Hand-over after the visit to the city museums authority

The authority runs eleven museums and wants a full-size walking humanoid robot to receive visitors, lead them through the halls, wave, point and hand things over. It buys by open tender for itself and partner cities, so we should plan for 500 robots a year. The stop function and the battery exchange will be examined at a public demonstration.

What they need:
- Standing height between 1.5 and 1.9 m, so that its face meets an adult's. A face with readable eyes.
- At most 75 kg. Staff must be able to lift it with a two-leg sling while it is switched off.
- Passage through doors 900 mm clear, and over ramps of 1 in 12. Dry indoor halls only.
- Walking at about 1 m/s beside visitors.
- At least 600 mm of reach from the shoulder, and 3 kg carried in each hand with the arms held out level.
- Two hours of mixed work on a charge. One attendant must exchange the battery in ten minutes with ordinary hand tools, and it must also charge in place.
- It must see the floor from 1 m ahead, because small children sit there.
- Emergency stop to ISO 13850, category 1, from the robot's body and from a radio transmitter, each over two channels. Drive power must be gone within 5 s, and the robot must not topple from standing height.

Our own side: we machine, work sheet metal, weld, print prototypes, wire and assemble. Our regular suppliers cover plastics and rubber moulding, casting, forging, extrusion, gears, heat treatment, grinding, plating, painting, circuit boards, motors, bearings and sensors.

## Design

**What one leg must carry**

1. *Load cases.* I budget 66 kg for the robot. With 3 kg in each hand that makes 72 kg, or 706 N.
   - Catching a stumble on one knee bent 90°: the thigh is 375 mm and the shank 360, so the knee stands 375 × 360 / 520 = 260 mm off the line from hip to ankle. That takes 184 N m at rest. The drive's 230 leaves a quarter more to slow the fall; whether that is enough must be worked out before release.
   - Standing on one foot: the weight lies 96 mm beside the hip roll axis, 68 N m.
   - Weight on the toe edge, 162 mm ahead of the ankle: 114 N m.
   - At 1 m/s a knee bends about 50° and straightens again in 0.4 s. Its peak speed is 50π / 0.4 = 390°/s.

**Forty-one axes from few drives**

2. *One drive pattern.* There are 12 leg, 14 arm, 2 neck and 1 waist axes, plus 12 in the hands. The first 29 share one layout: frameless motor, hollow rotor shaft, reducer, crossed roller bearing, and driver board under the rear cap. Five housings cover them. From shoulder to forearm, and at neck, waist and hips, the hollow shaft carries the cable through the joint, where an outside loop would catch on sleeves and doors. Short loops remain between the hips and at the wrists.

3. *Planetary gears in legs and waist, strain wave gears in arms and neck.* Foot strike would load a thin flexspline at every step. In the arm, 0.1° of backlash at the shoulder would show as 1.2 mm at the fingertip.

| Joint | Motor, N m × ratio | Rated / peak, N m | Need, N m |
|---|---|---|---|
| Hip pitch, knee | 3.5 × 25 | 80 / 230 | 184 peak (knee) |
| Hip roll | 2.2 × 41.2 | 75 / 150 | 68 |
| Ankle pitch, two drives | 0.65 × 36.75 each | 42 / 120 | 114 peak |
| Shoulder | 0.85 × 100 | 40 / 80 | 29 |

   In the shoulder the reducer, not the motor, sets the rating.

**Keeping the shins light**

4. *Knee drive at the hip.* The motor and reducer weigh 1.7 kg. At the knee they would add 1.7 × 0.375² = 0.24 kg m² to every leg swing. They sit in line with the hip pitch axis instead, and turn the knee through a 54 mm crank and a rod, one to one. The crank leans 22.5°, so the 135° of travel leaves equal levers at both ends: 54 sin 22.5° = 20.7 mm. Full torque there puts 230 / 0.0207 = 11.1 kN in the rod.

5. *The knee rod* is milled from 42CrMo4 steel, 20 mm wide. At 8 mm thick throughout, a pinned strut would buckle at π² × 210,000 × 853 / 375² = 12.6 kN, only 1.13 times the load. It therefore swells to 16 mm between crank and shank. In 7075 aluminium I estimate about 15 kN for this shape; at 1.35 times the load that is too little. Steel holds 15 × 210 / 71.7 = 44 kN, to be tested, for 0.5 kg more a leg. The 12 mm pins are hardened, and the crank's fork holds its pin at both ends.

6. *Ankle by two push rods.* Stacked pitch and roll drives would need one drive that gives 120 N m alone, which means the 100 mm size at the ankle. Two 70 mm drives in the calf add their torque for pitch and oppose each other for roll. The wrist is a small copy.

7. *Hip brackets.* The hip pitch torque tips the yaw drive's output: 4 × 230 / (8 × 0.058) = 2.0 kN on the worst of eight M5 screws. The roll bracket turns this load round a corner, so two gussets 40 mm high tie its ring to its wall.

**A trunk that opens from behind**

8. *Battery.* A 48 V, 15 Ah lithium iron phosphate pack holds 720 Wh; at 330 W that is 2.2 h. A nickel-based pack would be lighter, but burns more fiercely in a full museum. The 7 kg pack lies low between the torso sides. Behind the back it would shift the robot's weight 7 × 157 / 66 = 17 mm to the rear.

9. *Frame.* Base, two sides, two shelves and a shoulder beam are milled from 6061 and screwed into a box, open in front and behind. Load-bearing shells would need machined drive seats in visible, scratchable panels. Two wire rope loops in the beam take the sling, under a spreader bar; each is rated for 140 kg.

10. *Stop.* Button and radio each break both channels. The motion computer makes the robot crouch, and after 3 s timers drop the contactor. The computers stay on. No joint has a brake, so an unpowered robot belongs on the hoist.

**Hands and face**

11. *Fingers.* Each has a self-locking linear servo and a link that curls the tip with the knuckle. Tendons wound by free-running motors would need steady current to hold a bag. 3 kg hooked over four fingers at 42 mm asks 0.31 N m of each; 1.1 is there. Two worm servos move each thumb.

12. *Seeing and being seen.* The camera in the collar looks up to 60° downward from 1,380 mm, and so sees the floor from 1,380 × tan 30° = 0.8 m. Display, face camera and lidar sit behind one clear visor, and a black mask hides all but their windows.

**Making 500 a year**

- *Drive housings, shields, caps, shafts and tubes:* turned, so bearing seats and pilots run true. The housings are finned.
- *Limb frames and brackets:* milled, 7075 in the legs and most of the arm, 6061 in forearm, palm and trunk. Castings would need nearly every seat machined anyway.
- *Covers:* injection-moulded PC-ABS with 2.5 mm main walls. The larger shells meet in lip and rebate. Draft is 3° at most seams, and slides form the screw holes that lie across the pull.
- *Finger bases:* die-cast, 4,000 a year, then reamed. Phalanges are moulded in PA6-GF30.
- *Trays, finger links and knuckle plates:* laser-cut. The head frame is also bent. Soles are die-cut rubber.
- *Bought:* motors, reducers, bearings, encoder magnets, rod ends, servos, computers, sensors, battery.

**Cables**

- The power board feeds five fused chains of 48 V and CAN: two legs at 30 A, two arms at 7 A, the neck at 3 A. Each runs from driver to driver.
- Cables are threaded with bare crimp contacts, because the plugs would not pass the tubes. The housings click on afterwards.

**Assembly and service**

1. Build and close each drive on the bench.
2. Fit hip drives and brackets to the pelvis plate, then thighs, knees, shanks and feet. Set the push rods and lock their jam nuts.
3. Close the leg shells. Fit the waist drive and the torso frame.
4. Add neck and head, then the arms from the shoulder outward.
5. Fit the computer trays, chest and back, battery and door, and last the waist covers.

For a battery exchange, two door screws, one plug and two M4 screws come out, and the pack slides backward. Main switch and charging socket are reached through the closed door.

**Check against the brief**

| Target | Verdict |
|---|---|
| Height 1.5 to 1.9 m | Met: 1,700 mm |
| 75 kg | Met as drawn: 66 kg. The larger pack makes it 68.3, which leaves 6.7 for brakes, stronger ankle drives, reserve, contactor and camera; to be weighed |
| Sling | Missed with plain legs, which would rub on the head (174 mm wide, loops 186 mm apart); met with a spreader bar about 300 mm wide, which leads the legs past the head; the bar isn't in the model yet and must come with each robot |
| 900 mm doors | Met standing: arms 10° out, palms in, 2 × (200 + 696 sin 10° + 26) = 694 mm. That leaves 103 mm a side for the sway of walking, to be tested |
| Ramps 1 in 12 | Ankle travel is enough, with 4.2° to spare (10° standing + 16° in the stride + 4.8° = 30.8° against 35° up; 45° down); gait to be tested |
| 1 m/s | Knee gives 450°/s; to be tested |
| Reach 600 mm | Met to the fingertips: 696 mm; the palm's middle reaches 566 mm |
| 3 kg a hand | Load in the palm. Shoulder: 16.7 N m of load plus about 12 of arm, against 40 rated. Elbow: about 13 against 16. Heating to be tested |
| 2 h | To be tested: 2.2 h from a new pack emptied fully, but 2 h needs 660 of its 720 Wh, so an ageing pack will miss it. It must grow to 20 Ah, for 2.3 kg more and a larger bay. Aged to 80% and emptied fully, it gives 0.8 × 960 / 2 = 384 W for 2 h; whether brake coils and added weight stay within the 54 W above today's 330 is to be measured |
| Exchange in 10 min, charging in place | Four screws and a plug, but the robot must first hang on its hoist, for it goes limp without the battery, and a hoist is no hand tool. Leg brakes must hold it crouched instead; stability and time to be tested. Charging: met |
| Floor from 1 m | Met: 0.8 m |
| Readable eyes | To be tested in bright halls |
| Stop | Power off after 3 s. Two channels: missed at the end, for both act on one contactor, which could weld. Each channel needs its own, in series, with a weld check at every start. The crouch must be proved in every gait phase. ISO 13850 also asks for a yellow ground behind the red button; the back is white there and must change |

Without brakes, a power failure lets the robot sink, with visitors beside it. Hip roll, hip pitch, knee and ankle drives need spring-applied ones, and a small reserve pack ahead of the contactors must first feed the crouch. Nothing looks backward, where a child may sit: a second depth camera must watch that floor.

Weak spots that stay open: the wrist reaches its pitch and yaw limits singly, not together. The ankle loses roll toward the ends of its pitch. Gestures and gaits must be planned within these limits, or the linkages changed. The knee rod's bushes see 11,100 / (12 × 8) = 116 MPa at peak, so their wear needs a life test.

Open points, not yet in the model that follows:
- Release waits for brakes and reserve, stronger ankle drives, second contactor, rear camera, spreader bar, yellow ground behind the stop button, and the sum for the knee in a stumble.
- Two contactors side by side are 84 mm wide, and the shoulder drives' cables leave less than that on the tray. The rear camera needs a window clear of battery door, air outlet and stop button. Both places have to be laid out.
- The larger pack must be settled before the back is tooled, and the brakes before the hip and leg covers, for they lengthen the drives.
- All this adds weight. At the toe edge the ankles bear 120 / (9.81 × 0.162) = 75.5 kg, 3.5 more than now. The pack takes 2.3 of that, and ten brakes and a reserve pack weigh more than the other 1.2, so the ankle drives must grow. On one foot, hip roll's rating bears 75 / (9.81 × 0.096) = 79.6 kg with the 6 kg of load: above 73.6 kg of robot, those drives must grow too.

design.py (build123d, millimetres) builds the pieces and their assembly, and ends with product, the parts list, where each made piece names the folder of its shop programs. Part 1 of 5:

FILE: design.py
"""Full-size bipedal guide robot with 41 driven axes.

Each link is drawn about its own joint, for the left side, standing with the arms down: +x outward, -y forward, z up.
"""

import math
from bisect import bisect
from collections import defaultdict, namedtuple
from contextlib import contextmanager
from functools import cache
from itertools import accumulate

from build123d import *


X, Y, Z = Vector(1, 0, 0), Vector(0, 1, 0), Vector(0, 0, 1)
BOTH = (1, -1)

# ---- Fits and fasteners
PLAY, SEAT_PLAY = 0.04, 0.16  # off the shaft: on pilots and bonded seats; on a drive's housing in its link
CLOSE_PLAY = 0.02  # on the pilots that line up motor and reducer, and round a ball bearing's bonded outer ring
BEARING_FIT = 0.01  # m6, in a ball bearing's inner ring
PRESS = 0.03  # a hole for a pressed pin is so much under size; a bush or needle bearing is so much over its seat
DOWEL_PRESS = 0.02  # likewise, for a dowel that is a pivot
BUSH_WALLS, BUSH_PLAY = 2, 0.06  # ISO 3547 wrapped bushes; pressing one in takes 0.02 of its play
LEAD = 0.5  # lead-in chamfer
PITCH = {2: 0.4, 2.5: 0.45, 3: 0.5, 4: 0.7, 5: 0.8, 6: 1, 8: 1.25, 10: 1.5, 16: 1}
TAP_DRILL = {2: 1.6, 2.5: 2.05, 3: 2.5, 4: 3.3, 5: 4.2, 6: 5, 8: 6.8, 10: 8.5}
CLEAR = {2: 2.4, 2.5: 2.9, 3: 3.4, 4: 4.5, 5: 5.5, 6: 6.6}
HEAD = {2: 3.8, 2.5: 4.5, 3: 5.5, 4: 7, 5: 8.5, 6: 10}  # ISO 4762
COUNTERBORE = {2: 4.8, 2.5: 5.5, 3: 6.5, 4: 8.2, 5: 9.5, 6: 11}
KEY = {2: 1.5, 2.5: 2, 3: 2.5, 4: 3, 5: 4, 6: 5}
WALL, SEAM, BOND = 2.5, 0.5, 0.1  # shells
INSERT_D, INSERT_LENGTH = 4, 6  # M3 heat-set insert
LAND, DRAFT, SUNK_HEAD, COUNTERSINK, STANDOFF_KEY = 2.5, 1, 6.72, 7, 5.5  # moulded shells bear on M3 standoffs; ISO 10642
SEAM_DRAFT, SHUT_DRAFT = 1.5, 3  # of a shell at its seam, and where steel shuts on steel
LIP_HEIGHT, LIP_INSETS, REBATE_INSET = 2, (1.35, 2.4), 1.15  # one half's lip lies in the other's rebate
RIB_HEIGHT, RIB_TIP = 6, 1.3
BOSS_D, BOSS_PILOT = 6.5, 2.3  # for a tapping screw
POST_D, WELL_D, POST_FLOOR, POST_SCREW, POST_THREAD = 10, 6.6, 3, 8, 6

# ---- Axes
THIGH, SHANK, ANKLE_HEIGHT = 375, 360, 55
HIP_BEND, KNEE_BEND = 6, 16
HIP_X, HIP_Y, LEG_X, HIP_DROP = 96, -18, 126, 130
HIP_Z = ANKLE_HEIGHT + THIGH * math.cos(math.radians(HIP_BEND)) + SHANK * math.cos(math.radians(KNEE_BEND - HIP_BEND))
PELVIS_Z = HIP_Z + HIP_DROP  # the hip roll axes
WAIST_RISE = 108
SHOULDER_X, SHOULDER_RISE = 200, 300
UPPER_ARM, ARM_YAW_DROP, FOREARM, FOREARM_DROP = 246, 148, 250, 47
ELBOW_AHEAD = 20  # the elbow's axis lies before those of upper arm and forearm, so that the arm folds far
NECK_RISE, HEAD_Y, HEAD_RISE = 388, -6, 72
ArmPose = namedtuple("ArmPose", "pitch roll yaw elbow forearm wrist_pitch wrist_yaw swing bend")
ARM_POSE = {1: ArmPose(68, 52, 0, 101, 62, 36, 12, 40, 56), -1: ArmPose(82, 46, -23, 89, 50, 2, -11, 20, 55)}
FINGER_POSE = (0, 0, 88, 88)

# ---- Joint drives. Depths run from the output face into the drive.
Case = namedtuple("Case", "name d body circle bolt bolts bolt_lengths hub out_circle out_bolt out_bolts pilot race gear seat end stator gap stack core")
Core = namedtuple("Core", "name bearing journal outer width tube bore wall winding plate shield board laminate room back screw pads lead disc magnet rows")
LARGE = Core("large", "6804", 20, 32, 7, 15, 13, 3, 3, 2, 5, 71, 1.6, 8.5, 1.5, 2.5, 31.5, 1.6, 56, 20, 2)
MEDIUM = Core("medium", "6802", 15, 24, 5, 10.5, 8.5, 2.5, 2.5, 1.5, 4.5, 46, 1.6, 7.5, 1, 2, 21, 1.2, 34.5, 14.5, 1)
SMALL = Core("small", "6700", 10, 15, 4, 7, 5.4, 2, 2.5, 1.5, 3.5, 26, 1.2, 5.5, 1, 2, 11, 0.8, 14.5, 10, 0)
CASE_A = Case("A", 120, 100, 109, 5, 8, (35, 40), 84, 70, 6, 8, 50, 13, 29, 34, 59, 91, 73, 18, LARGE)
CASE_B = Case("B", 100, 84, 92, 4, 8, (35, 35), 70, 58, 5, 8, 40, 12, 27, 31, 57, 75, 59, 18, LARGE)
CASE_C = Case("C", 70, 57, 63, 3, 6, (30, 30), 48, 38, 4, 6, 25, 10, 23, 26.5, 48, 49, 36, 15, MEDIUM)
CASE_D = Case("D", 80, 67, 73, 3, 6, (35, 40), 56, 44, 4, 6, 30, 11, 32, 36, 59, 59, 40, 16, MEDIUM)
CASE_F = Case("F", 48, 37, 42, 2.5, 4, (25, 25), 31, 24, 3, 4, 14, 8, 20, 23, 40, 29, 19, 10, SMALL)
Drive = namedtuple("Drive", "name case ratio teeth gears", defaults=[None])  # teeth: the fixed ring's pitch diameter; strain wave gears reverse
Gears = namedtuple("Gears", "module sun planet step count")  # teeth of the sun, of a planet and of its second step; planets in a stage


def planetary(name, case, g):
    """Two like stages; or stepped planets, which roll in the fixed ring and turn a second ring with fewer teeth."""
    fixed, output = g.sun + 2 * g.planet, g.sun + g.planet + g.step
    first = 1 + fixed / g.sun
    second = first if g.step == g.planet else 1 / (1 - fixed * g.step / (g.planet * output))
    return Drive(name, case, first * second, g.module * fixed, g)


DRIVE_A = planetary("A", CASE_A, Gears(0.75, 32, 48, 48, 4))  # 25:1
DRIVE_B = planetary("B", CASE_B, Gears(0.75, 36, 36, 31, 4))  # 41.2:1
DRIVE_C = planetary("C", CASE_C, Gears(0.5, 40, 35, 30, 5))  # 36.75:1
DRIVE_D, DRIVE_E, DRIVE_F = Drive("D", CASE_D, -100, 51), Drive("E", CASE_C, -100, 43), Drive("F", CASE_F, -100, 28)
FACE, PILOT, SPIGOT, LIP, CAP_FLANGE = 2, 2, 1.5, 1, 2  # fixed face's depth; heights of the pilots; bearing lip
AIR_GAP, END_PLAY, ROTOR_DISC, OUTPUT_MAGNET, FIRST_STEP = 0.3, 0.2, 1.5, 4, 4
FIN_WIDTH, FIN_DEPTH, FIN_STEP = 2, 1.5, 4
CAP_SCREWS, CAP_SCREW_LENGTH, CAP_THREAD, BOARD_SCREW_LENGTH, BOARD_RIM, PAD_ANGLE = 3, 12, 7.5, 6, 3, 30
# Power and CAN: right-angle Micro-Fit+ sockets of one or two rows of four contacts, 13 A each. Their pins and pegs are clipped 0.8 under the board
SOCKET_WIDTH, SOCKET_DEPTH, SOCKET_HEIGHT, SOCKET_INSET = 15.7, {1: 9.9, 2: 12.2}, {1: 4.4, 2: 7.4}, 4.4
PIN_PITCH, PIN_SETBACK, PIN_HOLE, PEG, PEG_AT = 3, 8.92, 1.02, 3, (-4.6, 2.35)
PLUG, PLUG_NOSE, PLUG_WIDTH, LATCH_HALF, BARB = 7.7, 6.3, 12.9, 1.7, 0.6
VOLTS = 48

# ---- Pelvis and hips
ROLL_FACE, ROLL_BASE, YAW_FACE, RING = 64, 9, -47, 8  # drive faces from the hip's centre; thickness of a front ring
GUSSET_X, GUSSET_TOE, GUSSET_RISE, GUSSET_LAND, GUSSET_BLEND, ROLL_SILL = 38, 27, 40, 7, 15, 13  # two gussets tie the roll bracket's ring to its wall, with a sill between them
PELVIS_FRONT = HIP_Y + ROLL_FACE + CASE_B.seat
PELVIS_BACK = PELVIS_FRONT + 14
PELVIS_BOLTS = [(x, z) for x in (-28, 28) for z in (30, 48, 66)]
PELVIS_DOWELS = [(-12, 28), (12, 70)]
WAIST_SEAT = WAIST_RISE - CASE_B.seat
WAIST_DECK, WAIST_FOOT, WAIST_EAR = WAIST_SEAT - 12, 22, 112
WAIST_ROW = [(13, 52), (40, 50)]  # the screws across the front: x, and the length of the standoff
WAIST_FRONT_POSTS = [((s * WAIST_EAR, HIP_Y, WAIST_SEAT - 6), s * X, 25) for s in BOTH] + [((s * x, -CASE_B.d / 2 - 2, WAIST_SEAT - 4), -Y, length) for s in BOTH for x, length in WAIST_ROW]
WAIST_REAR_POSTS = [((s * 50, PELVIS_BACK, 51), Y, 40) for s in BOTH] + [((0, PELVIS_BACK, -12), Y, 48)]
IMU_SCREWS = (-18, 18)
YAW_HUB_TOP = HIP_DROP + YAW_FACE
YAW_PLATE, YAW_SINK, YAW_WEB = (68, 76), 5, 10
HIP_COVER_SCREWS, CABLE_NOTCH = [(-35, 56), (35, 56)], 12

# ---- Thigh and knee
THIGH_GAP, THIGH_INNER, THIGH_OUTER, KNEE_BOSS = 9, -19, 17, 26  # faces from the leg's middle plane
PITCH_FACE = LEG_X + THIGH_INNER - HIP_X
THIGH_OUTLINE = [(0, 0, 60), (-94, -104, -60), (0, -THIGH, 27), (130, -130, -90)]
THIGH_BOLTS = [(-28, -72), (-24, -154), (-2, -154), (-22, -254), (-2, -254), (-20, -330)]
THIGH_POCKETS = [[(-24, -96, 7), (-4, -84, 7), (-2, -143, 7), (-24, -143, 7)], [(-22, -264, 7), (-3, -264, 7), (-3, -312, 7), (-21, -312, 7)]]
THIGH_WINDOWS = [[(-22, -164, 7), (-2, -164, 7), (-2, -244, 7), (-20, -244, 7)]]
THIGH_DOWELS = [(-8, -72), (-5, -326)]
THIGH_POST_Z, THIGH_POST_Y, THIGH_STANDOFFS = (-130, -285), (-14, 16), {THIGH_INNER: (45, 26), THIGH_OUTER: (60, 36)}
KNEE_CRANK, KNEE_LEAN, KNEE_EYE, KNEE_ROD, KNEE_ROD_FRONT = 54, 22.5, 13, 8, 7
KNEE_ROD_BELLY, KNEE_ROD_NECKS = 16, (93, 76)  # its thickness between crank and shank, and the lengths of its thin ends
KNEE_LEVER = (KNEE_CRANK * math.sin(math.radians(KNEE_LEAN)), -KNEE_CRANK * math.cos(math.radians(KNEE_LEAN)))
KNEE_PIN, KNEE_BEARING, KNEE_BEARING_WIDTH, KNEE_SHIM = 20, 26, 16, (35, 0.5)  # needle bearing HK2016
ROD_PIN, ROD_GAP = 12, 0.5
KNEE_BORE, ROD_PIN_BORE, ROD_BUSH_BORE = 19.95, ROD_PIN - PRESS, ROD_PIN + BUSH_WALLS
CRANK_THICK = THIGH_OUTER - FACE - KNEE_ROD / 2 - ROD_GAP
CRANK_SLOT = [(KNEE_CRANK - KNEE_EYE - 1, -KNEE_EYE - 4.5), (36, -7.5), (0, -4.5)]  # the steps of the fork's slot: floor and edge

# ---- Shank, ankle and foot
SHANK_HALF, TONGUE_HALF = 14, THIGH_GAP - KNEE_SHIM[1] - 0.1
SHANK_STANDOFFS = [(8, -88, 32), (-8, -88, 32), (8, -251, 32), (-8, -251, 32)]
Linkage = namedtuple("Linkage", "name drive centres face arm crank lever ball_x stud bolt head ball neck eye width stand reach rod cross height pin dowel cheek slot")
ANKLE = Linkage("Ankle", DRIVE_C, ((0, -135), (-2, -211)), 22, 8, 44, 44, 34, 8, 6, 0, 16, 9, 12, 9, 8, 18, 11.112, 28, 22, 12, 8, 8, 26)
WRIST = Linkage("Wrist", DRIVE_F, ((2, -81), (-9, -132)), 20, 5, 24, 21, 26, 4, 4, 2.5, 11, 7.5, 7.5, 3.6, 8.5, 16, 5.8, 16, 11, 6, 4, 5, 20)
CROSS_PLAY, CROSS_HOLE_PLAY, BALL_SCREW, CROSS_DOWEL = 0.1, 0.2, 16, {ANKLE: 45, WRIST: 26}
CROSS_WASHER, WASHER_RIM = {ANKLE: 0.5, WRIST: 0}, 4  # thrust washers on the four faces of the ankle's cross
JAM_NUT, ROD_ADJUST = {ANKLE: (13, 4), WRIST: (7, 2)}, 1  # ISO 4035: across flats and height; free thread behind the nut
SWIVEL_D, SWIVEL_BUSH, SWIVEL_STAND, SWIVEL_COLLAR, SWIVEL_NOSE = 6, 10, 11, (9, 1.2), 4.5
CLIP, CLIP_GROOVE = (4, 9, 0.7), 0.8  # DIN 6799: groove, outside, thickness
CLEVIS = 4  # DIN 71752, 4 x 8: its pin and its slot
SOLE, FOOT_PLATE = 5, 7
FOOT_TOP = SOLE + FOOT_PLATE - ANKLE_HEIGHT
KEEL_TOP, FOOT_POCKET_START = -18, -60  # the ankle yoke's keel; the foot plate is solid up to its pockets
FOOT_BOLTS = [(x, y) for x in (-18, 18) for y in (-14, 22)]
FOOT_DOWELS = [(0, -6), (0, 29)]
TOE_SCREWS, HEEL_SCREWS = [(-37, -16), (37, -16), (0, -136)], [(-18, 67), (18, 67)]
FOOT_OUTLINE = [(0, -108, 54), (20, 53, 27), (-20, 53, 27)]

# ---- Torso, from the waist's output face
SIDE_IN, SIDE_OUT, SIDE_HALF, BASE_TOP = 84, 92, 55, 10
BEAM_TOP = NECK_RISE - CASE_F.seat
BEAM_UNDER = BEAM_TOP - 10
SIDE_MID = (SIDE_IN + SIDE_OUT) / 2
BASE_BOLTS, BEAM_BOLTS, SHELF_BOLTS = (-44, 0, 44), (-24, 24), (-45, 45)
SHELF_Z, SHELF, REGISTER, LIGHT_SCREWS, LAMINATE = (30, 220), 8, 1, (-30, 30), 1.6
TORSO_POST_Z, TORSO_POST_Y, TORSO_STANDOFFS = (50, 205), 14, (24, 46)
TRAY, TRAY_Z, TRAY_HALF, TRAY_SCREW_Z, UNIT_SCREWS = 3.42, 284, 50, 40, [(-28, 14), (28, 14)]
BATTERY, BATTERY_EAR_Z = (160, 130, 180), 128
BATTERY_PLUG, BATTERY_NOSE, BATTERY_OUTLET = (15.6, 8.1, 16), 8, (-62, 68)  # XT60
BATTERY_PORTS, BATTERY_PORT_D, BATTERY_PORT_END = [(-16, 100), (16, 100)], 16, 99.5  # main switch and charging socket, flush with the door
COMPUTER, COMPUTER_DROP, COMPUTER_SCREWS = (104, 78, 24), 8, [(x, z) for x in (-45, 45) for z in (-32, 32)]
FAN, FAN_SCREWS = (50, 10), [(-20, -20), (20, 20)]
POWER_BOARD, POWER_SCREWS, SPACER = (130, 84), [(x, y) for x in (-60, 60) for y in (-37, 37)], 5
POWER_SOCKETS = {name: ((s * 52, y, LAMINATE), s * X, rows)
                 for name, s, y, rows in (("left leg", 1, 18, 2), ("left arm", 1, 0, 1), ("neck", 1, -18, 1), ("right leg", -1, 18, 2), ("right arm", -1, 0, 1))}
POWER_HEADERS = {"battery": (-30, 34), "contactor": (-11, 34), "coil": (2, 36), "stop button": (12, 36), "bus": (30, 36), "stop monitor": (16, 28), "motion computer": (49, 34),
                 "brake resistor": (-46, -35), "perception computer": (-30, -35), "modem": (-14, -36), "light bar": (0, -36), "speaker": (24, -36)}
XT60_PITCH = 7.2
STOP_Z, STOP_PAD, EYE_X, EYE_RISE = 330, (109, 112), 93, 60
EYE_LOOP, EYE_FERRULE = (16, 4, 29), 11  # radius, rope, and the height at which the rope leaves its ferrule
CAMERA_Z, CAMERA_STEP, CAMERA_SCREWS, BEAM_FRONT = 360, 53, (-24, 24), -48
CAMERA_LENSES, LENS_D = [(-CAMERA_STEP, -93), (0, -99), (CAMERA_STEP, -93)], 12
COLLAR_POSTS = [((s * 46, 22, BEAM_TOP), Z) for s in BOTH]
DOOR, DOOR_SCREWS = (SIDE_OUT + 5, 31, 232), [(0, 52), (0, 204)]
SPEAKER_Z, SPEAKER_SCREWS = 165, (-30, 30)
BAND = [(0, 253), (36, 250), (74, 237), (100, 238), (124, 244)]  # the light band's middle line
BAND_HALF = (11, 11, 8.7, 6.3, 1.5)
BEAD_RADIUS, BEAD_RISE, BEAD_DROP = 5, 1.5, 5  # the ledge under the band

# ---- Arms
SHOULDER_FACE = SIDE_OUT + CASE_D.seat - SHOULDER_X
YOKE_BASE, ARM_ROLL_FACE, YOKE_END, YOKE_HALF = (-52, -44), -34, 52, 30
YOKE_SCREWS = [(sum(YOKE_BASE) / 2, z) for z in (-14, 14)]
ARM_PLATE = (-50, -41)
ARM_SEAT = CASE_C.seat - ARM_YAW_DROP
ARM_POSTS = [(45, -66), (40, ARM_SEAT + 4.5)]  # x and z; a pair at each, beside the seam
POST_Y = 9
ELBOW_DROP = UPPER_ARM - ARM_YAW_DROP
ELBOW_FACE, ELBOW_RING, ELBOW_PLATE, ELBOW_BASE, ELBOW_HEEL = 24, (22, 29), (33, 41), 7, -22
ELBOW_RANGE, ELBOW_FLAT = (0, 150), ELBOW_RING[1] + LAND
BICEPS_BASE, BICEPS_HEEL, BICEPS_SCREWS, ELBOW_SCREWS = 12, -27, [(-10, -66)], [(20, -35), (32, -26)]
BICEPS_TIE, ELBOW_TIE = ((24, 24, -36), -X), ((13, 16, 46), -X)  # screws that draw the halves together
FOREARM_HALF, FOREARM_CUP, FOREARM_CUP_END = WRIST.cross / 2 + CROSS_PLAY + WRIST.cheek, 25, -39
FOREARM_POSTS = [((s * FOREARM_CUP, half * 6, -34), s * X, 10) for s in BOTH for half in BOTH] + [((s * FOREARM_HALF, -6, -162), s * X, 30) for s in BOTH]
WRIST_DROP = FOREARM - FOREARM_DROP

# ---- Hands, from the wrist's centre: z along the fingers, the palm toward -y
FLANGE_Z, FLANGE_D, FLANGE_CIRCLE, FLANGE_PILOT, FLANGE_DOWEL = (17, 23), 40, 31.5, 20, 3  # the maker's own flange, screwed from the wrist's side
PALM_BASE, PALM_BLOCK, PALM_PLATE = 33, 46, (10, 13)
FINGERS = {"index": (-31, 103, -4), "middle": (-10, 106, 1), "ring": (11, 104, 2), "little": (32, 102, 4)}  # knuckle's x and z, splay
FINGER_Y, FINGER_FLOOR, FINGER_FRONT = -3, 10, -8
PROXIMAL, DISTAL, LINK_ARM, HEEL = 42, 52, 4.6, (5.6, -6.4)
FINGER_PAD, PAD_SEAT = [(16.5, 5.5), (44.5, 4)], -5  # its ends and their radii
FINGER_SCREWS, FINGER_TAIL = [(0, -37), (0, -46)], (-50, -22)
FINGER_CHEEK = [(PALM_PLATE[0] - FINGER_Y, -12, 0), (2, 7, 4.5), (FINGER_FRONT, 0, 4)]
SERVO_PIVOT, FINGER_SERVO, SERVO_CASE, SERVO_BORE, SERVO_ROD = (2, -47), (-3, 31), (-9, 4), 22, 31  # its pivot on the finger base; its case, from the pivot
KNUCKLE_PIN, LINK_PIN, LINK_SHEET, KNUCKLE_PLATE = 3, 2, 1.52, (-40, 40, 83, 92)
THUMB_AXIS, THUMB_KNUCKLE, THUMB_OPEN = (-33, 1), (-40, 62), 62
THUMB_SERVO, THUMB_SERVO_Z, THUMB_SCREWS, THUMB_FOOT_SCREWS, THUMB_PIN, WORM_WHEEL = (29, 18), 42.5, (14, 22), (-4.5, 4.5), 4, (15, 7)
HORN, HORN_SEAT, METACARPAL, HAND_WALL = (12, 3.5, 2.5), 9.5, (25.5, 5, 3.5), 2  # length, radius and thickness; underside and end radii
BALL_POSTS, BALL_RIM = [((x, 0, METACARPAL[0]), -Z) for x in (-28, -15)], [(-66, 46, 0), (-27.5, 68, 4), (-26, PALM_BASE, 1), (20, PALM_BASE, 0), (20, 80, 0), (-66, 80, 0)]
PALM_POSTS = [((0, -18, 28), -Y), ((22, -12, 41), -Y), ((0, 18, 28), Y), ((22, PALM_PLATE[1], 41), Y)]

# ---- Neck and head, the head from its pitch axis
NECK_WEB, NECK_BASE, NECK_SCREW_Y, NECK_SCREW_Z = 5, 6, 6, 34
HEAD_FACE, HEAD_SHEET, HEAD_BEND = NECK_WEB + CASE_F.seat, 3.42, 3.5  # the frame is bent from sheet
VISOR_EDGE = [(-100, -15, 0), (-63, -12, 3), (-68, 55, 300), (-62, 150, 100), (-45, 181, 22), (12, 187, 0)]  # seen from the side
MASK_WALL, MASK_LAP, EYE_GUIDE, FACE_LENS = 1.7, 4, (-52, 52, 76, 144, 8), 9  # behind the visor
EYE_AT, EYE_SIZE, BROW_AT, BROW_SIZE = (30, 101), (17, 40), (31, 134), (32, 9)
BROW_ARC, BROW_ARC_Z, BROW_ARC_WIDTH, BROW_ARC_RISE = (53, 31), 151, 10, 4  # half an ellipse, which stands out over the lidar's window
LIDAR_DECK, HEAD_WALL, HEAD_BACK, DISPLAY_THICK = 146, -62, 40, 8
HEAD_WING, HEAD_ARM, DECK_HALF, NAPE_TAB = (54, 72, 23), (22, 49), 40, (12, 118)  # heights and rear end; heights; half width and foot
HEAD_POST = (57.5, 63)
DISPLAY_SCREWS, HEAD_CAMERA_SCREWS, LIDAR_SCREWS = [(-40, 82), (40, 128)], [(-12, 38), (12, 38)], [(-18, -24), (18, 24)]

# ---- Skins. Rows: z, x from, x to, y from, y to, fullness in front and behind
TORSO_SKIN = [(-22, -120, 120, -99, 99, 2.2, 2.2, 0), (15, -121, 121, -100, 100, 2.2, 2.2, 0), (70, -121, 121, -101, 100, 2.4, 2.5, 0), (135, -123, 123, -102, 102, 2.5, 2.7, 0),
              (180, -136, 136, -105, 106, 2.5, 2.8, 0), (222, -145, 145, -115, 110, 2.7, 2.9, 0), (255, -146, 146, -119, 112, 2.9, 3, 0), (300, -146, 146, -114, 112, 2.9, 3, 0),
              (345, -145, 145, -98, 104, 2.8, 2.9, 0), (365, -137, 137, -84, 93, 2.7, 2.7, 0), (380, -121, 121, -68, 78, 2.6, 2.6, 0), (392, -98, 98, -50, 60, 2.5, 2.5, 0), (398, -72, 72, -30, 38, 2.4, 2.4, 0)]
COLLAR_SKIN = [(346, -79, 79, -100, 60, 4, 3, 0), (362, -78, 78, -98.5, 59, 3.9, 3, 0), (371, -77.2, 77.2, -93.5, 58.2, 3.7, 3, 0), (378, -76.5, 76.5, -80, 57.5, 3.2, 2.8, 0),
               (385, -75, 75, -56, 56, 2.6, 2.5, 0), (393, -66, 66, -38, 50, 2.3, 2.3, 0), (401, -48, 48, -30, 40, 2.2, 2.2, 0), (407, -40, 40, -27, 33, 2.2, 2.2, 0)]
COLLAR_HEM = [(-140, 300), (-140, 346.5), (-42, 346.5), (-39, BEAM_TOP, 3), (100, BEAM_TOP), (100, 300)]
WAIST_SKIN = [(-40, -154, 154, -108, 140, 2.8, 5, 0), (25, -159, 159, -114, 144, 2.8, 5, 0), (46, -154, 154, -112.5, 139, 2.7, 4.4, 0), (70, -143, 143, -108, 126, 2.5, 3.3, 0),
              (98, -131, 131, -102, 106, 2.3, 2.4, 0), (128, -119, 119, -97, 96, 2.2, 2.2, 0)]
WAIST_HEM = [(-130, -32), (-75, 12, 60), (0, 21, 100), (50, 16, 60), (100, -26, 60), (160, -34), (160, -60), (-130, -60)]
WAIST_RIBS, TORSO_RIBS, THIGH_RIBS = {-1: (22, 48), 1: (34, 72)}, {-1: (40, 90, 140, 190, 325), 1: (70, 135, 175)}, {-1: (-160, -210, -260), 1: ()}  # heights, in front and behind
WAIST_CONE = [(90, -27), (130, 27)]  # radius and height: the torso turns on this seam
# The hip cover's rows: depth from the yaw axis inward, foot and top of its side view, half width of its neck, and of its drum
HIP_SKIN = [(-9, -65.5, 128, -53, 65.5), (14, -65, 124, -52.4, 65), (34, -64.4, 113, -51.8, 64.4), (47, -62.5, 85, -50, 62.5), (57, -57, 64, -48, 57), (63, -42, 45, -38, 42)]
HEAD_SKIN = [(-22, -45, 45, -74, 30, 3.1, 2.3, 0), (-10, -56, 56, -82, 50, 3, 2.3, 0), (10, -68, 68, -89, 68, 2.8, 2.3, 0), (57, -81, 81, -96, 88, 2.7, 2.3, 0), (115, -87, 87, -100, 98, 2.7, 2.3, 0),
             (165, -84, 84, -94, 94, 2.6, 2.3, 0), (198, -65, 65, -73, 73, 2.4, 2.3, 0), (214, -38, 38, -44, 44, 2.2, 2.2, 0), (220, -8, 8, -9, 9, 2, 2, 0)]
HEAD_SEAM = 6  # the head's depths count from it
THIGH_SKIN = [(-412, -33, 35, -35, 35, 3.4, 3.4, 0), (-375, -36, 39, -38, 36, 3.4, 3.4, 0), (-335, -42, 47, -45, 41.5, 3.7, 3.2, 0), (-295, -48, 56, -53, 49.5, 4, 3, 0), (-240, -55.5, 65.5, -61.5, 62.5, 4.1, 2.9, 0),
              (-190, -62, 73, -68, 71.5, 4.2, 2.9, 0), (-150, -66.5, 78.5, -72.5, 74, 4.3, 3, 0), (-110, -70, 84, -76, 76, 4.4, 3.3, 0), (-50, -72, 91, -78, 79, 4.8, 4.8, 0), (10, -72, 92, -74, 77, 6, 6, 0),
              (40, -72, 91, -61, 66, 5.5, 5.5, 0), (58, -70, 86, -44, 44, 5, 5, 0), (68, -62, 74, -26, 26, 5, 5, 0), (72, -50, 56, -10, 10, 5, 5, 0)]
THIGH_NOTCH = [(34.5, 90, 0), (-100, 90, 0), (-100, -106, 0), (-36, -116, 55), (14, -72, 110), (34.5, -10, 130)]
LINER_SEAM, LINER_SCREWS, LINER_STANDOFFS = 38, [(-13, -94), (26, -84)], (45, 48)
LINER_SADDLE = [(-100, -94, 0), (-52, -78, 30), (37, -62.5, 60), (95, -5, 0), (95, 100, 0), (-100, 100, 0)]  # in which the hip cover turns
CRANK_WAY, ROD_WAY = [(3, 90, 0), (3, 30, 10), (90, 34, 0), (90, 90, 0)], [(30, -92, 0), (30, -140, 0), (90, -140, 0), (90, -92, 0)]
BOLT_WAY = (-70, -35, -55, -39, 3)  # for a screw head of the yaw bracket, when the thigh is raised
KNEE_CHEEK, KNEE_NOTCH = 34, (38, 35)
TONGUE, TONGUE_FLARE = [(-42, -2, 0), (-38, 20, 20), (-31.5, 29, 0)], [(22, -3, 0), (12.5, 9, 14), (10.5, 28.5, 6)]
KNEE_HOLLOW = [(5, -71.5, 0), (-19, -35, 0), (-38, -10, 30), (-35, 18, 18), (-29, 27.5, 0), (-29, 40, 0), (5, 40, 0)]
SHANK_SKIN = [(-336, -36, 36, -31, 34, 2.8, 3, 0), (-290, -42, 42, -39, 56, 2.7, 4.5, 0), (-238, -51, 51, -47, 73, 2.8, 5.5, 0), (-170, -51, 51, -51, 74, 2.8, 6, 0), (-85, -50, 50, -54, 66, 2.8, 6, 0),
              (-22, -44, 44, -55, 48, 3, 4, 0), (-10, -41, 41, -50, 44, 3.2, 4, 0), (0, -37, 37, -41, 40, 3.4, 4, 0)]
CALF_CUTS = [[(-18, -37), (100, -217), (100, 20), (-18, 20)], [(0, -340), (0, -268), (90, -232), (90, -340)]]  # for the folded knee and the push rods
# The shoe's rows run from heel to toe, and its y is the height above the sole.
SHOE_SKIN = [(-78, -16, 16, -30, 30, 3, 3, 0), (-73, -34, 34, -44, 44, 3.5, 3.5, 0), (-55, -48.5, 48.5, -56, 56, 6, 6, 0), (0, -48.5, 48.5, -54, 54, 4.5, 4.5, 0), (55, -50, 50, -46, 46, 2.8, 2.8, 0),
             (105, -52, 52, -35, 35, 2.6, 2.6, 0), (135, -45, 45, -28, 28, 2.5, 2.5, 0), (153, -27, 27, -19, 19, 2.3, 2.3, 0), (160, -7, 7, -7, 7, 2, 2, 0)]
SHOE_SEAM, SHOE_SEAM_LEAN = 36, 5
SHOE_MOUTH = [(-27, -56, 8), (27, -56, 8), (33, 10, 30), (42, 26, 10), (42, 65, 7), (26, 65, 6), (21, 61, 6),
              (-21, 61, 6), (-26, 65, 6), (-42, 65, 7), (-42, 26, 10), (-33, 10, 30)]  # its two rear notches pass the push rods
INSTEP, INSTEP_DEPTH = (-23, 23, -88, -50, 6), 1  # a sunken field before the mouth
# Half skins, which part on a plane. Rows: z, from and to along the seam, from and to across it, fullness of each half, place of the crown along the seam
SHOULDER_SKIN = [(-147, -43.5, 43.5, -43.5, 43.5, 2.08, 2.08, 0), (-120, -44.5, 44.5, -49, 44.5, 2.3, 2.1, 0), (-88, -48, 48, -58, 50, 2.4, 2.3, 0), (-48, -50, 50, -66, 53, 2.7, 2.5, 0),
                 (0, -50, 50, -69, 53, 3.4, 2.6, 0), (24, -47, 47, -67, 50, 3.4, 2.6, 0), (40, -40, 40, -61, 46, 3, 2.6, 0), (49, -31, 31, -50, 42, 2.6, 2.6, 0), (53, -24, 24, -37, 37, 2.4, 2.4, 0)]
LINER_SKIN = [(-122, -68.5, 66.5, -100, 0, 5, 5, -14), (-108, -70, 70, -102, 0, 5.4, 5, -14), (-92, -67, 73, -106, 0, 5.6, 5, -10), (-74, -54, 73, -112, 0, 6, 5, 0), (-54, -53, 73, -116, 0, 6, 5, 4),
              (-25, -63.5, 73.5, -116, 0, 6, 5, 4), (0, -67, 73.5, -116, 0, 6, 5, 4), (28, -61, 68.5, -116, 0, 6, 5, 4), (48, -47.5, 53, -116, 0, 6, 5, 2), (61, -29, 30, -116, 0, 6, 5, 0), (66.5, -11, 11, -116, 0, 6, 5, 0)]
YOKE_SWEEP = [(-70, -58, 0), (-8, -58, 30), (30, -42, 30), (70, -20, 0), (70, 70, 0), (-70, 70, 0)]
# Biceps and elbow part from side to side, and their rows count from the elbow's axis. The biceps is waisted, and flares over the elbow's bulb and hub
BICEPS_SKIN = [(-47, -20, 30, -20, 26, 2.4, 2.4, 2), (-38, -30, 44, -36, 41, 2.4, 2.4, 2), (-22, -40, 62, -50, 54, 2.5, 2.5, 3), (0, -44, 68.5, -54, 59, 2.7, 2.7, 4), (20, -38, 67.5, -52, 57, 2.7, 2.8, 6),
               (38, -23, 65, -47.5, 52.5, 2.7, 3.2, 11), (54, -16, 63, -43, 48.5, 2.5, 3.4, 16), (76, -18.5, 62, -41.5, 45, 2.2, 2.8, 19), (ELBOW_DROP - 0.2, -23.5, 63.5, -43.5, 43.5, 2.08, 2.08, ELBOW_AHEAD)]
BICEPS_MOUTH = [(-70, 66, 0), (-9, 57, 9), (-7, -5, 22), (90, -2, 0), (90, -70, 0), (-70, -70, 0)]  # in which the forearm swings
ELBOW_SKIN = [(-71, -17.5, 57.5, -37.5, 37.5, 2.08, 2.08, ELBOW_AHEAD), (-56, -13.5, 59.5, -39, 39, 2.2, 2.6, 19), (-42, -19, 61.5, -42, 41, 2.3, 3.4, 17), (-26, -36, 63.5, -46, 44, 2.4, 3.6, 13),
              (0, -44, 64, -49, 45, 2.6, 3.3, 4), (24, -37, 59, -45, 44, 2.5, 3.3, 4), (42, -17, 47, -36, 38, 2.3, 3, 9), (53, -7, 35, -26, 29, 2.2, 2.6, 12), (60, 1, 22, -14, 16, 2.1, 2.2, 11), (63, 7, 13, -3, 3, 2, 2, 10)]
FOREARM_SKIN = [(-186, -39.5, 39.5, -36, 40, 2.5, 3.5, 0), (-165, -43, 43, -40, 44, 2.5, 3.5, 0), (-110, -44, 44, -43, 48, 2.5, 4, 0), (-66, -43, 43, -41, 47, 2.4, 3.9, 0), (-25, -37.5, 37.5, -37.5, 37.5, 2.08, 2.08, 0)]
RIDGE_SKIN = [(-180, -33, 33, -12, 14, 4, 4, 0), (-162, -48, 48, -20, 24, 4, 4, 0), (-140, -50.5, 50.5, -19, 33, 4, 4, 0), (-120, -51, 51, -18, 38, 4, 4, 0), (-90, -50.8, 50.8, -17, 39.5, 4, 4, 0),
              (-63, -50, 50, -16, 40, 4, 4, 0), (-48, -33, 33, -10, 18, 4, 4, 0)]
PALM_SKIN = [(18, -31, 31, -25.5, 24, 2.5, 2.4, 0), (26, -47, 39, -26, 25, 2.6, 2.8, 2), (36, -57.5, 44, -25.5, 25, 2.7, 3.2, 6), (52, -58, 46.5, -25, 24, 2.8, 3.8, 6), (64, -52, 47.5, -22.5, 23, 3.4, 5, 2),
             (76, -47, 48, -19.5, 21, 4.4, 6, 0), (93, -47, 48, -16, 19, 5, 7, 0)]
THUMB_SKIN = [(-13.5, -5, 5, -5, 5, 2.3, 2.3, 0), (-8, -12, 12, -12, 12, 2.4, 2.4, 0), (0, -14.5, 14.5, -14.5, 14.5, 2.6, 2.6, 0), (16, -16, 14, -14.5, 14.5, 2.6, 2.6, 0), (36, -12, 14, -12.5, 12.5, 2.5, 2.5, 1),
              (52, -2, 22, -10.5, 10.5, 2.4, 2.4, 10), (65, 12, 31, -8, 8, 2.2, 2.2, 22), (70, 22, 30, -3.5, 3.5, 2, 2, 26)]
# Fingers and thumb, with rows like the torso's
PROXIMAL_SKIN = [(-12, -8.5, 8.5, -9, 11, 4, 4, 0), (14, -8.5, 8.5, -9, 9.5, 3.5, 3.5, 0), (50, -8, 8, -8, 8, 4, 4, 0)]
DISTAL_SKIN = [(-9, -8, 8, -8, 8.5, 4, 4, 0), (14, -8, 8, -8, 8, 3, 3, 0), (38, -7, 7, -8, 5, 3, 2.4, -2), (48, -5, 5, -7, 2, 2.4, 2.2, -3), (DISTAL, -1.5, 1.5, -5, -2, 2, 2, -3.5)]
BALL_SKIN = [(17.5, -3, 3, -32, -14, 2, 2, -26), (20, -8.5, 8.5, -42, 1, 2.2, 1.9, -31), (25, -13, 13, -50, 9, 2.4, 1.8, -36), (35, -16.2, 16.2, -55.5, 10.5, 2.5, 1.7, -40), (50, -17.2, 17.2, -58, 11.5, 2.6, 1.7, -40),
             (70, -18.3, 18.3, -59, 12.5, 2.6, 1.7, -40)]  # the ball of the thumb; its y runs toward the palm
STEEP_SKINS = (WAIST_SKIN, SHANK_SKIN)
# Soft swells on the front of a skin, to both sides of its middle. Each runs between two ends: x, z, half width, rise
SWELLS = [(TORSO_SKIN, (66, 288, 50, 5), (88, 290, 46, 5)), (TORSO_SKIN, (76, 25, 40, 3.5), (62, 200, 40, 1.5)), (SHANK_SKIN, (0, -225, 8, 0), (0, -336, 28, 5))]


# ======== Sketches and features. A sketch across "x" is drawn in (y, z), across "y" in (x, z), across "z" in (x, y).

WAY = {"x": X, "y": Y, "z": Z}
ACROSS = {"x": Plane.YZ, "y": Plane.XZ, "z": Plane.XY}
CENTRE = [(0, 0)]
FAR = 500


def spot(axis, at, level):
    return ACROSS[axis].from_local_coords(at) + WAY[axis] * level


def circle_of(d, count, at=(0, 0), turn=0.5):
    """Points on a bolt circle; the first lies that share of a step from the first axis."""
    return [(at[0] + d / 2 * math.cos(a), at[1] + d / 2 * math.sin(a)) for a in (math.tau * (k + turn) / count for k in range(count))]


def outline(corners):
    """A polygon of (u, v) or (u, v, corner radius)."""
    with BuildSketch() as sketch:
        with BuildLine():
            Polyline([c[:2] for c in corners], close=True)
        make_face()
        for u, v, radius in (c for c in corners if len(c) > 2 and c[2]):
            fillet(sketch.vertices().sort_by_distance((u, v, 0))[0], radius)
    return sketch.sketch


def oblong(u0, u1, v0, v1, radius=0):
    return outline([(u0, v0, radius), (u1, v0, radius), (u1, v1, radius), (u0, v1, radius)])


def disc(d, at=(0, 0)):
    with BuildSketch() as sketch, Locations(at):
        Circle(d / 2)
    return sketch.sketch


def lobes(circles):
    """The outline that runs anticlockwise round circles (u, v, radius); a negative radius is a hollow."""
    tangents = []
    for (u0, v0, r0), (u1, v1, r1) in zip(circles, circles[1:] + circles[:1]):
        a = math.atan2(v1 - v0, u1 - u0) - math.acos((r0 - r1) / math.hypot(u1 - u0, v1 - v0))
        tangents.append((Vector(u0 + r0 * math.cos(a), v0 + r0 * math.sin(a)), Vector(u1 + r1 * math.cos(a), v1 + r1 * math.sin(a))))
    with BuildSketch() as sketch:
        with BuildLine():
            for (start, end), (following, _) in zip(tangents, tangents[1:] + tangents[:1]):
                Line(start, end)
                if (following - end).length > 1e-6:
                    TangentArc(end, following, tangent=end - start)
        make_face()
    return sketch.sketch


def pad(sketch, axis, start, end, mode=Mode.ADD):
    extrude(Pos(WAY[axis] * start) * (ACROSS[axis] * sketch), amount=end - start, dir=WAY[axis], mode=mode)


def pocket(sketch, axis, start=-FAR, end=FAR):
    pad(sketch, axis, start, end, Mode.SUBTRACT)


def trim(sketch, axis, start=-FAR, end=FAR):
    pad(sketch, axis, start, end, Mode.INTERSECT)


def drafted(sketch, axis, start, end, angle=SHUT_DRAFT, mode=Mode.ADD):
    """A pad that narrows from start to end."""
    extrude(Pos(WAY[axis] * start) * (ACROSS[axis] * sketch), amount=abs(end - start), dir=WAY[axis] * math.copysign(1, end - start), taper=angle, mode=mode)


def wedge(*ends):
    """Between two sketches across y, each given with its level."""
    return Solid.make_loft([(Pos(0, y, 0) * (Plane.XZ * sketch)).wire() for sketch, y in ends], ruled=True)


def pipe(path, d):
    sweep(Plane(path @ 0, z_dir=path % 0) * disc(d), path)


def turned(profile, mode=Mode.ADD):
    """Revolves (diameter, z) points about Z."""
    revolve(Plane.XZ * outline([(d / 2, z) for d, z in profile]), Axis.Z, mode=mode)


def sunk(profile):
    """Revolves (diameter, depth) points of a drive."""
    turned([(d, -depth) for d, depth in profile])


def holes(axis, points, d, mouth, end, lead=0):
    planes = [Plane(spot(axis, p, mouth), z_dir=WAY[axis] * (end - mouth)) for p in points]
    add([Solid.make_cylinder(d / 2, abs(end - mouth), p) for p in planes], mode=Mode.SUBTRACT)
    if lead:
        add([Solid.make_cone(d / 2 + lead, d / 2, lead, p) for p in planes], mode=Mode.SUBTRACT)


def tapped(axis, points, size, mouth, end):
    """Blind threads, drilled three pitches deeper."""
    holes(axis, points, size, mouth, end)
    holes(axis, points, TAP_DRILL[size], end, end + math.copysign(3 * PITCH[size], end - mouth))


def bolt_holes(axis, points, size, mouth, end, sink=0):
    holes(axis, points, CLEAR[size], mouth, end)
    if sink:
        holes(axis, points, COUNTERBORE[size], mouth, mouth + math.copysign(sink, end - mouth))


def drive_seat(c, axis, at, face, back, turn=0.5):
    """The bore and the threads that take a drive's housing."""
    holes(axis, [at], c.body, face, back, LEAD)
    holes(axis, circle_of(c.circle, c.bolts, at, turn), c.bolt, face, back)


def output_seat(c, axis, at, face, back, sink=0, turn=0.5):
    """The pilot recess, the cable way and the bolt holes that meet a drive's output."""
    holes(axis, [at], c.pilot, face, face + math.copysign(PILOT + LEAD, back - face), LEAD)
    holes(axis, [at], c.pilot - 5, face, back)
    bolt_holes(axis, circle_of(c.out_circle, c.out_bolts, at, turn), c.out_bolt, back, face, sink)


def even(rows, count):
    """Rows at even steps, on curves that pass through the given ones and never overshoot them."""
    steps = [math.hypot(b[0] - a[0], max(abs(v - u) for u, v in zip(a[1:5], b[1:5]))) for a, b in zip(rows, rows[1:])]
    rates = [[(v - u) / h for u, v in zip(a, b)] for a, b, h in zip(rows, rows[1:], steps)]
    slopes = [rates[0], *([2 * p * q / (p + q) if p * q > 0 else 0 for p, q in zip(a, b)] for a, b in zip(rates, rates[1:])), rates[-1]]
    run, out = [0, *accumulate(steps)], []
    for s in (run[-1] * i / (count - 1) for i in range(count)):
        k = min(bisect(run, s), len(steps)) - 1
        t, h = (s - run[k]) / steps[k], steps[k]
        out.append([(1 + 2 * t) * (1 - t) ** 2 * a + t * (1 - t) ** 2 * h * p + t * t * (3 - 2 * t) * b + t * t * (t - 1) * h * q
                    for a, b, p, q in zip(rows[k], rows[k + 1], slopes[k], slopes[k + 1])])
    return out


def swell(x, z, start, end):
    run, to = Vector(end[:2]) - start[:2], Vector(abs(x), z) - start[:2]
    t = min(max(to.dot(run) / run.length**2, 0), 1)
    half, rise = (a + t * (b - a) for a, b in zip(start[2:], end[2:]))
    return rise * math.cos(math.pi / 2 * min((to - run * t).length / half, 1)) ** 2


def section(z, x0, x1, y0, y1, front, rear, mid, count=24):
    """One row as a closed curve; a fullness of 2 is an ellipse, 6 is nearly square."""
    points = []
    for u, v in circle_of(2, count, turn=count / 4 + 1):
        full, depth = (rear, y1 - mid) if v > 0 else (front, mid - y0)
        r = (abs(u) ** full + abs(v) ** full) ** (-1 / full)
        points.append(Vector((x0 + x1) / 2 + (x1 - x0) / 2 * r * u, mid + depth * r * v, z))
    return Wire([Edge.make_spline(points, periodic=True, parameters=list(range(count + 1)))])


def inset_rows(rows, wall=0.0, shut=(False, False)):
    """Even rows, drawn in by a wall; they then run past an end that isn't shut."""
    stations, fine = even(rows, 2 * len(rows) + 4), even(rows, 900)
    if wall:
        z0, z1 = rows[0][0], rows[-1][0]
        low, high = z0 + (wall if shut[0] else -LEAD), z1 - (wall if shut[1] else -LEAD)
        for row in stations:
            row[0] = low + (row[0] - z0) * (high - low) / (z1 - z0)
            near = [(f, math.sqrt(max(wall**2 - (f[0] - row[0]) ** 2, 0))) for f in fine if abs(f[0] - row[0]) <= wall + 1e-6]
            row[1:5] = [way * max(way * f[i] + inset for f, inset in near) for i, way in zip(range(1, 5), BOTH * 2)]
    return stations


def skin(rows, wall=0.0, shut=(False, False)):
    """A smooth solid through the rows. With a wall: the room inside it."""
    return Solid.make_loft([section(*row) for row in inset_rows(rows, wall, shut)])


def arch(rows, row, half, axis, foot, tilt=0, count=16):
    """One row as an arch that stands on the seam, and leans in from it by the draft."""
    z, *ends, crown = *row[:3], row[7]
    depth, full = half * row[3 + (half > 0)] - foot, row[5 + (half > 0)]
    lean, points = depth * math.tan(math.radians(SEAM_DRAFT if rows in STEEP_SKINS else SHUT_DRAFT)), []
    for u, v in circle_of(2, 2 * count, turn=0)[: count + 1]:
        r = (abs(u) ** full + abs(v) ** full) ** (-1 / full)
        along = crown + (abs(ends[u > 0] - crown) - lean * r * v) * r * u
        rise = sum(swell(along, z, *line) for of, *line in SWELLS if of is rows and half < 0 and v > 0.1)
        points.append(spot(axis, (along, z + tilt * lean * r * v), half * (foot + depth * r * v + rise)))
    ways = [spot(axis, (-lean, s * tilt * lean), s * half * depth) * (math.pi / count) for s in BOTH]
    return Edge.make_spline(points, ways, parameters=list(range(count + 1)), scale=False)


def half_skin(rows, half, axis="y", wall=0.0, shut=(False, False)):
    """The solid on one side of the seam; a shut end has draft. With a wall: the room inside it, which reaches past the seam."""
    stations = inset_rows(rows, wall, shut)
    fade = [max(1 - k / 4, 0) for k in range(len(stations))]
    tilts = [shut[0] * low - shut[1] * high for low, high in zip(fade, fade[::-1])]
    arches = [arch(rows, row, half, axis, -LEAD if wall else SEAM / 2, tilt) for row, tilt in zip(stations, tilts)]
    return Solid.make_loft([Wire([curve, Edge.make_line(curve @ 1, curve @ 0)]) for curve in arches])


def ribs(rows, half, heights, count=10):
    """Across the inside of a shell's crown; they run out into its flanks."""
    made, root = [], RIB_TIP / 2 + 20 * math.tan(math.radians(DRAFT))
    for z in heights:
        curve = arch(rows, min(even(rows, 900), key=lambda row: abs(row[0] - z)), half, "y", 0)
        profiles = []
        for k in range(count + 1):
            x, y, _ = curve @ (0.22 + 0.56 * k / count)
            tip = y - half * (WALL + RIB_HEIGHT) * (1 - (2 * k / count - 1) ** 4)
            profiles.append(Wire.make_polygon([(x, tip, z - RIB_TIP / 2), (x, tip, z + RIB_TIP / 2), (x, tip + half * 20, z + root), (x, tip + half * 20, z - root)]))
        made.append(Solid.make_loft(profiles))
    return made


def seam_outline(rows, inset, shut):
    with BuildSketch() as sketch:
        with BuildLine():
            sides = [Spline([(row[k], row[0]) for row in inset_rows(rows, inset, shut)]) for k in (1, 2)]
            for end in (0, 1):
                Line(sides[0] @ end, sides[1] @ end)
        make_face()
    return sketch.sketch


def seam_lip(rows, half, spans, axis="y", shut=(False, False), seam=0):
    """Within the spans, one half (-1) has a lip and the other a rebate."""
    for u0, u1, z0, z1 in spans:
        if half < 0:
            outer, inner = (seam_outline(rows, inset, shut) for inset in LIP_INSETS)
            pad((outer & oblong(u0, u1, z0, z1)) - inner, axis, seam - SEAM / 2, seam + LIP_HEIGHT)
        else:
            pocket(seam_outline(rows, REBATE_INSET, shut) & oblong(u0, u1, z0 - SEAM, z1 + SEAM), axis, seam, seam + LIP_HEIGHT + SEAM / 2)


def grown(rows, gap):
    return [(z, x0 - gap, x1 + gap, y0 - gap, y1 + gap, *rest) for z, x0, x1, y0, y1, *rest in rows]


def rods(posts, d, start=0, length=120):
    """From each post outward, with draft."""
    return [Solid.make_cone(d / 2, d / 2 + length * math.tan(math.radians(DRAFT)), length, Plane(Vector(at) + way * start, z_dir=way)) for at, way in posts]


def wells(posts):
    return [well.fuse(Solid.make_cylinder(CLEAR[3] / 2, POST_FLOOR, Plane(at, z_dir=way))) for well, (at, way) in zip(rods(posts, WELL_D, POST_FLOOR), posts)]


def hollow(room, posts=(), standoffs=(), bosses=()):
    """Takes the room out, but for a post with a screw well from each point of the frame outward, a land at each standoff, and the bosses or ribs."""
    kept = [*rods(posts, POST_D), *(land(*s) for s in standoffs), *bosses]
    add(room.cut(*kept) if kept else room, mode=Mode.SUBTRACT)
    if posts or standoffs:
        add(wells(posts) + countersinks(standoffs), mode=Mode.SUBTRACT)


def boss(post, d=BOSS_D, bore=BOSS_PILOT):
    """Cored down to the wall, with draft."""
    with BuildPart(mode=Mode.PRIVATE) as p:
        lean = 2 * 60 * math.tan(math.radians(DRAFT))
        turned([(bore + 2 * PLAY, 0), (d, 0), (d + lean, 60), (bore - 0.6 * lean, 60)])
    return Plane(post[0], z_dir=post[1]) * p.part


def tie_post(tie):
    """The part of a screw well that stands beyond the seam, on the other half's boss."""
    add(rods([tie], POST_D, 0, tie[0][0] + 1))


def land(at, way, length):
    """The flat inside a moulded shell that bears on a standoff; it has draft along y."""
    end = Vector(at) + way * length
    if way.Y:
        return Solid.make_loft([Wire.make_rect(POST_D + depth / 2, POST_D + depth / 2, Plane(end + way * depth, X, way)) for depth in (0, 20)], ruled=True)
    near, far = end.Y - math.copysign(POST_D / 2, end.Y), math.copysign(150, end.Y)
    rise = [(y - end.Y) * math.copysign(math.tan(math.radians(DRAFT)), far) for y in (near, far)]
    ends = [Pos(0, y, 0) * (Plane.XZ * oblong(end.X - r * way.X, end.X + 30 * way.X, end.Z - POST_D / 2 - r, end.Z + POST_D / 2 + r)) for y, r in zip((near, far), rise)]
    return Solid.make_loft([sketch.wire() for sketch in ends], ruled=True)


def countersinks(standoffs, length=2 * WALL):
    with BuildPart(mode=Mode.PRIVATE) as hole:
        turned([(0, -LAND - 1), (CLEAR[3], -LAND - 1), *((d, (d - SUNK_HEAD) / 2) for d in (CLEAR[3], COUNTERSINK)), (COUNTERSINK, length), (0, length)])
    return [Plane(Vector(at) + way * (spacer + LAND), Z, way) * hole.part for at, way, spacer in standoffs]


def of_half(posts, half):
    return [post for post in posts if post[0][1] * half > 0]


def make_right(left):
    with BuildPart() as p:
        add(left)
        mirror(about=Plane.YZ, mode=Mode.REPLACE)
    return p.part


# ======== Joint drives: the output face lies at z = 0 and looks up

Depths = namedtuple("Depths", "wall floor stack rear magnet board length")


def depths(c):
    """Where the housing's wall, the motor's room, the stack, the rear bearing, the rotor's magnet and the board begin, and the whole length."""
    k = c.core
    wall, lip = c.gear - LIP, c.end + k.plate - LIP
    return Depths(wall, wall + k.wall, wall + k.wall + 1 + k.winding, lip - END_PLAY - k.width, lip + LIP + END_PLAY, c.end + k.shield, c.end + k.shield + k.room + k.back)


def cap_circle(c):
    return (c.body + c.stator) / 2


def cap_cup(c):
    return cap_circle(c) - HEAD[c.core.screw] - 0.2


def bearing_boss(k):
    return k.outer + k.wall + 1


def boss_end(c):
    return min(c.gear + c.core.width - LEAD, depths(c).stack)


def fin_depths(c):
    return range(math.ceil(c.seat) + 4, c.end - 12, FIN_STEP)

def motor_pads(k):
    """Where the three motor leads meet the board, which lies face down in the drive."""
    angles = (-PAD_ANGLE, PAD_ANGLE, 180 - PAD_ANGLE) if k is SMALL else (-PAD_ANGLE, 0, PAD_ANGLE)
    return [(k.pads * math.sin(a), k.pads * math.cos(a)) for a in map(math.radians, angles)]


def cap_screws(c):
    return circle_of(cap_circle(c), CAP_SCREWS, turn=0.75)


def board_screws(k):
    return circle_of(k.board - 2 * BOARD_RIM, 2, turn=0.5 if k is SMALL else PAD_ANGLE / 180)


def driver_sockets(k):
    """The mouths of the bus sockets on a made board, the way that they face, and their rows."""
    return [((s * (k.board / 2 - SOCKET_INSET), 0, k.laminate), s * X, k.rows) for s in BOTH if k.rows]


def disc_recess(k):
    return k.disc + 1.5


def rotor_bore(c):
    return c.gap - 2 * c.core.wall - 3


def stub(k):
    """The diameter of the rotor shaft's ends."""
    return k.journal - 0.4


def across_flats(k):
    """Two flats on the rotor shaft's nose turn the sun or the wave generator; retaining compound fills their gap."""
    return stub(k) - 0.08 * k.journal


def input_hub(k, d, z0):
    with BuildPart() as p:
        pad(disc(d), "z", z0, z0 + k.width)
        pocket(disc(stub(k)) & oblong(-d, d, -across_flats(k) / 2, across_flats(k) / 2), "z")
    return p.part


def cap_window(k):
    """The radius at which a plug window begins, and its width."""
    return {SMALL: (6, 9), MEDIUM: (12, 16), LARGE: (17.5, 18)}[k]


def make_housing(c):
    k, t = c.core, depths(c)
    spigot, body, boss, mouth, seat = c.body - CLOSE_PLAY, c.body - SEAT_PLAY, bearing_boss(k), boss_end(c), k.outer + CLOSE_PLAY
    with BuildPart() as p:
        sunk([(k.outer - 2, t.wall), (spigot - LEAD, t.wall), (spigot, t.wall + LEAD / 2), (spigot, c.gear), (c.d - 2 * LEAD, c.gear), (c.d, c.gear + LEAD), (c.d, c.seat), (body, c.seat),
              (body, c.end - LEAD / 2), (body - LEAD, c.end), (c.stator + LEAD, c.end), (c.stator, c.end - LEAD), (c.stator, t.stack), (c.stator - 2, t.stack), (c.stator - 2, t.floor),
              (boss, t.floor), (boss, mouth), (k.outer + LEAD, mouth), (seat, mouth - LEAD), (seat, c.gear), (k.outer - 2, c.gear)])
        for depth in fin_depths(c):
            turned([(c.d, -depth), (c.body - 2 * FIN_DEPTH, -depth), (c.body - 2 * FIN_DEPTH, -depth - FIN_WIDTH), (c.d, -depth - FIN_WIDTH)], Mode.SUBTRACT)
        bolt_holes("z", circle_of(c.circle, c.bolts), c.bolt, -c.gear, -c.seat)
        tapped("z", cap_screws(c), k.screw, -c.end, CAP_THREAD - c.end)
    return p.part


def make_shield(c):
    k, t = c.core, depths(c)
    spigot, boss, lip, mouth = c.stator - CLOSE_PLAY, bearing_boss(k), c.end + k.plate - LIP, t.rear + LEAD
    recess, seat = disc_recess(k), k.outer + CLOSE_PLAY
    with BuildPart() as p:
        sunk([(k.outer + LEAD, mouth), (boss, mouth), (boss, c.end - SPIGOT), (spigot - 2 * LEAD, c.end - SPIGOT), (spigot, c.end - SPIGOT + LEAD), (spigot, c.end), (c.body - 0.2, c.end),
              (c.body - 0.2, t.board), (recess, t.board), (recess, lip + LIP), (k.outer - 2, lip + LIP), (k.outer - 2, lip), (seat, lip), (seat, mouth + LEAD)])
        holes("z", cap_screws(c), k.screw + 0.2, -t.board, -c.end)
        holes("z", [(x, -y) for x, y in board_screws(k)], 2, -t.board, SPIGOT - c.end)
        holes("z", [(x, -y) for x, y in motor_pads(k)], 2 * k.lead + 1, -t.board, SPIGOT - c.end)
    return p.part
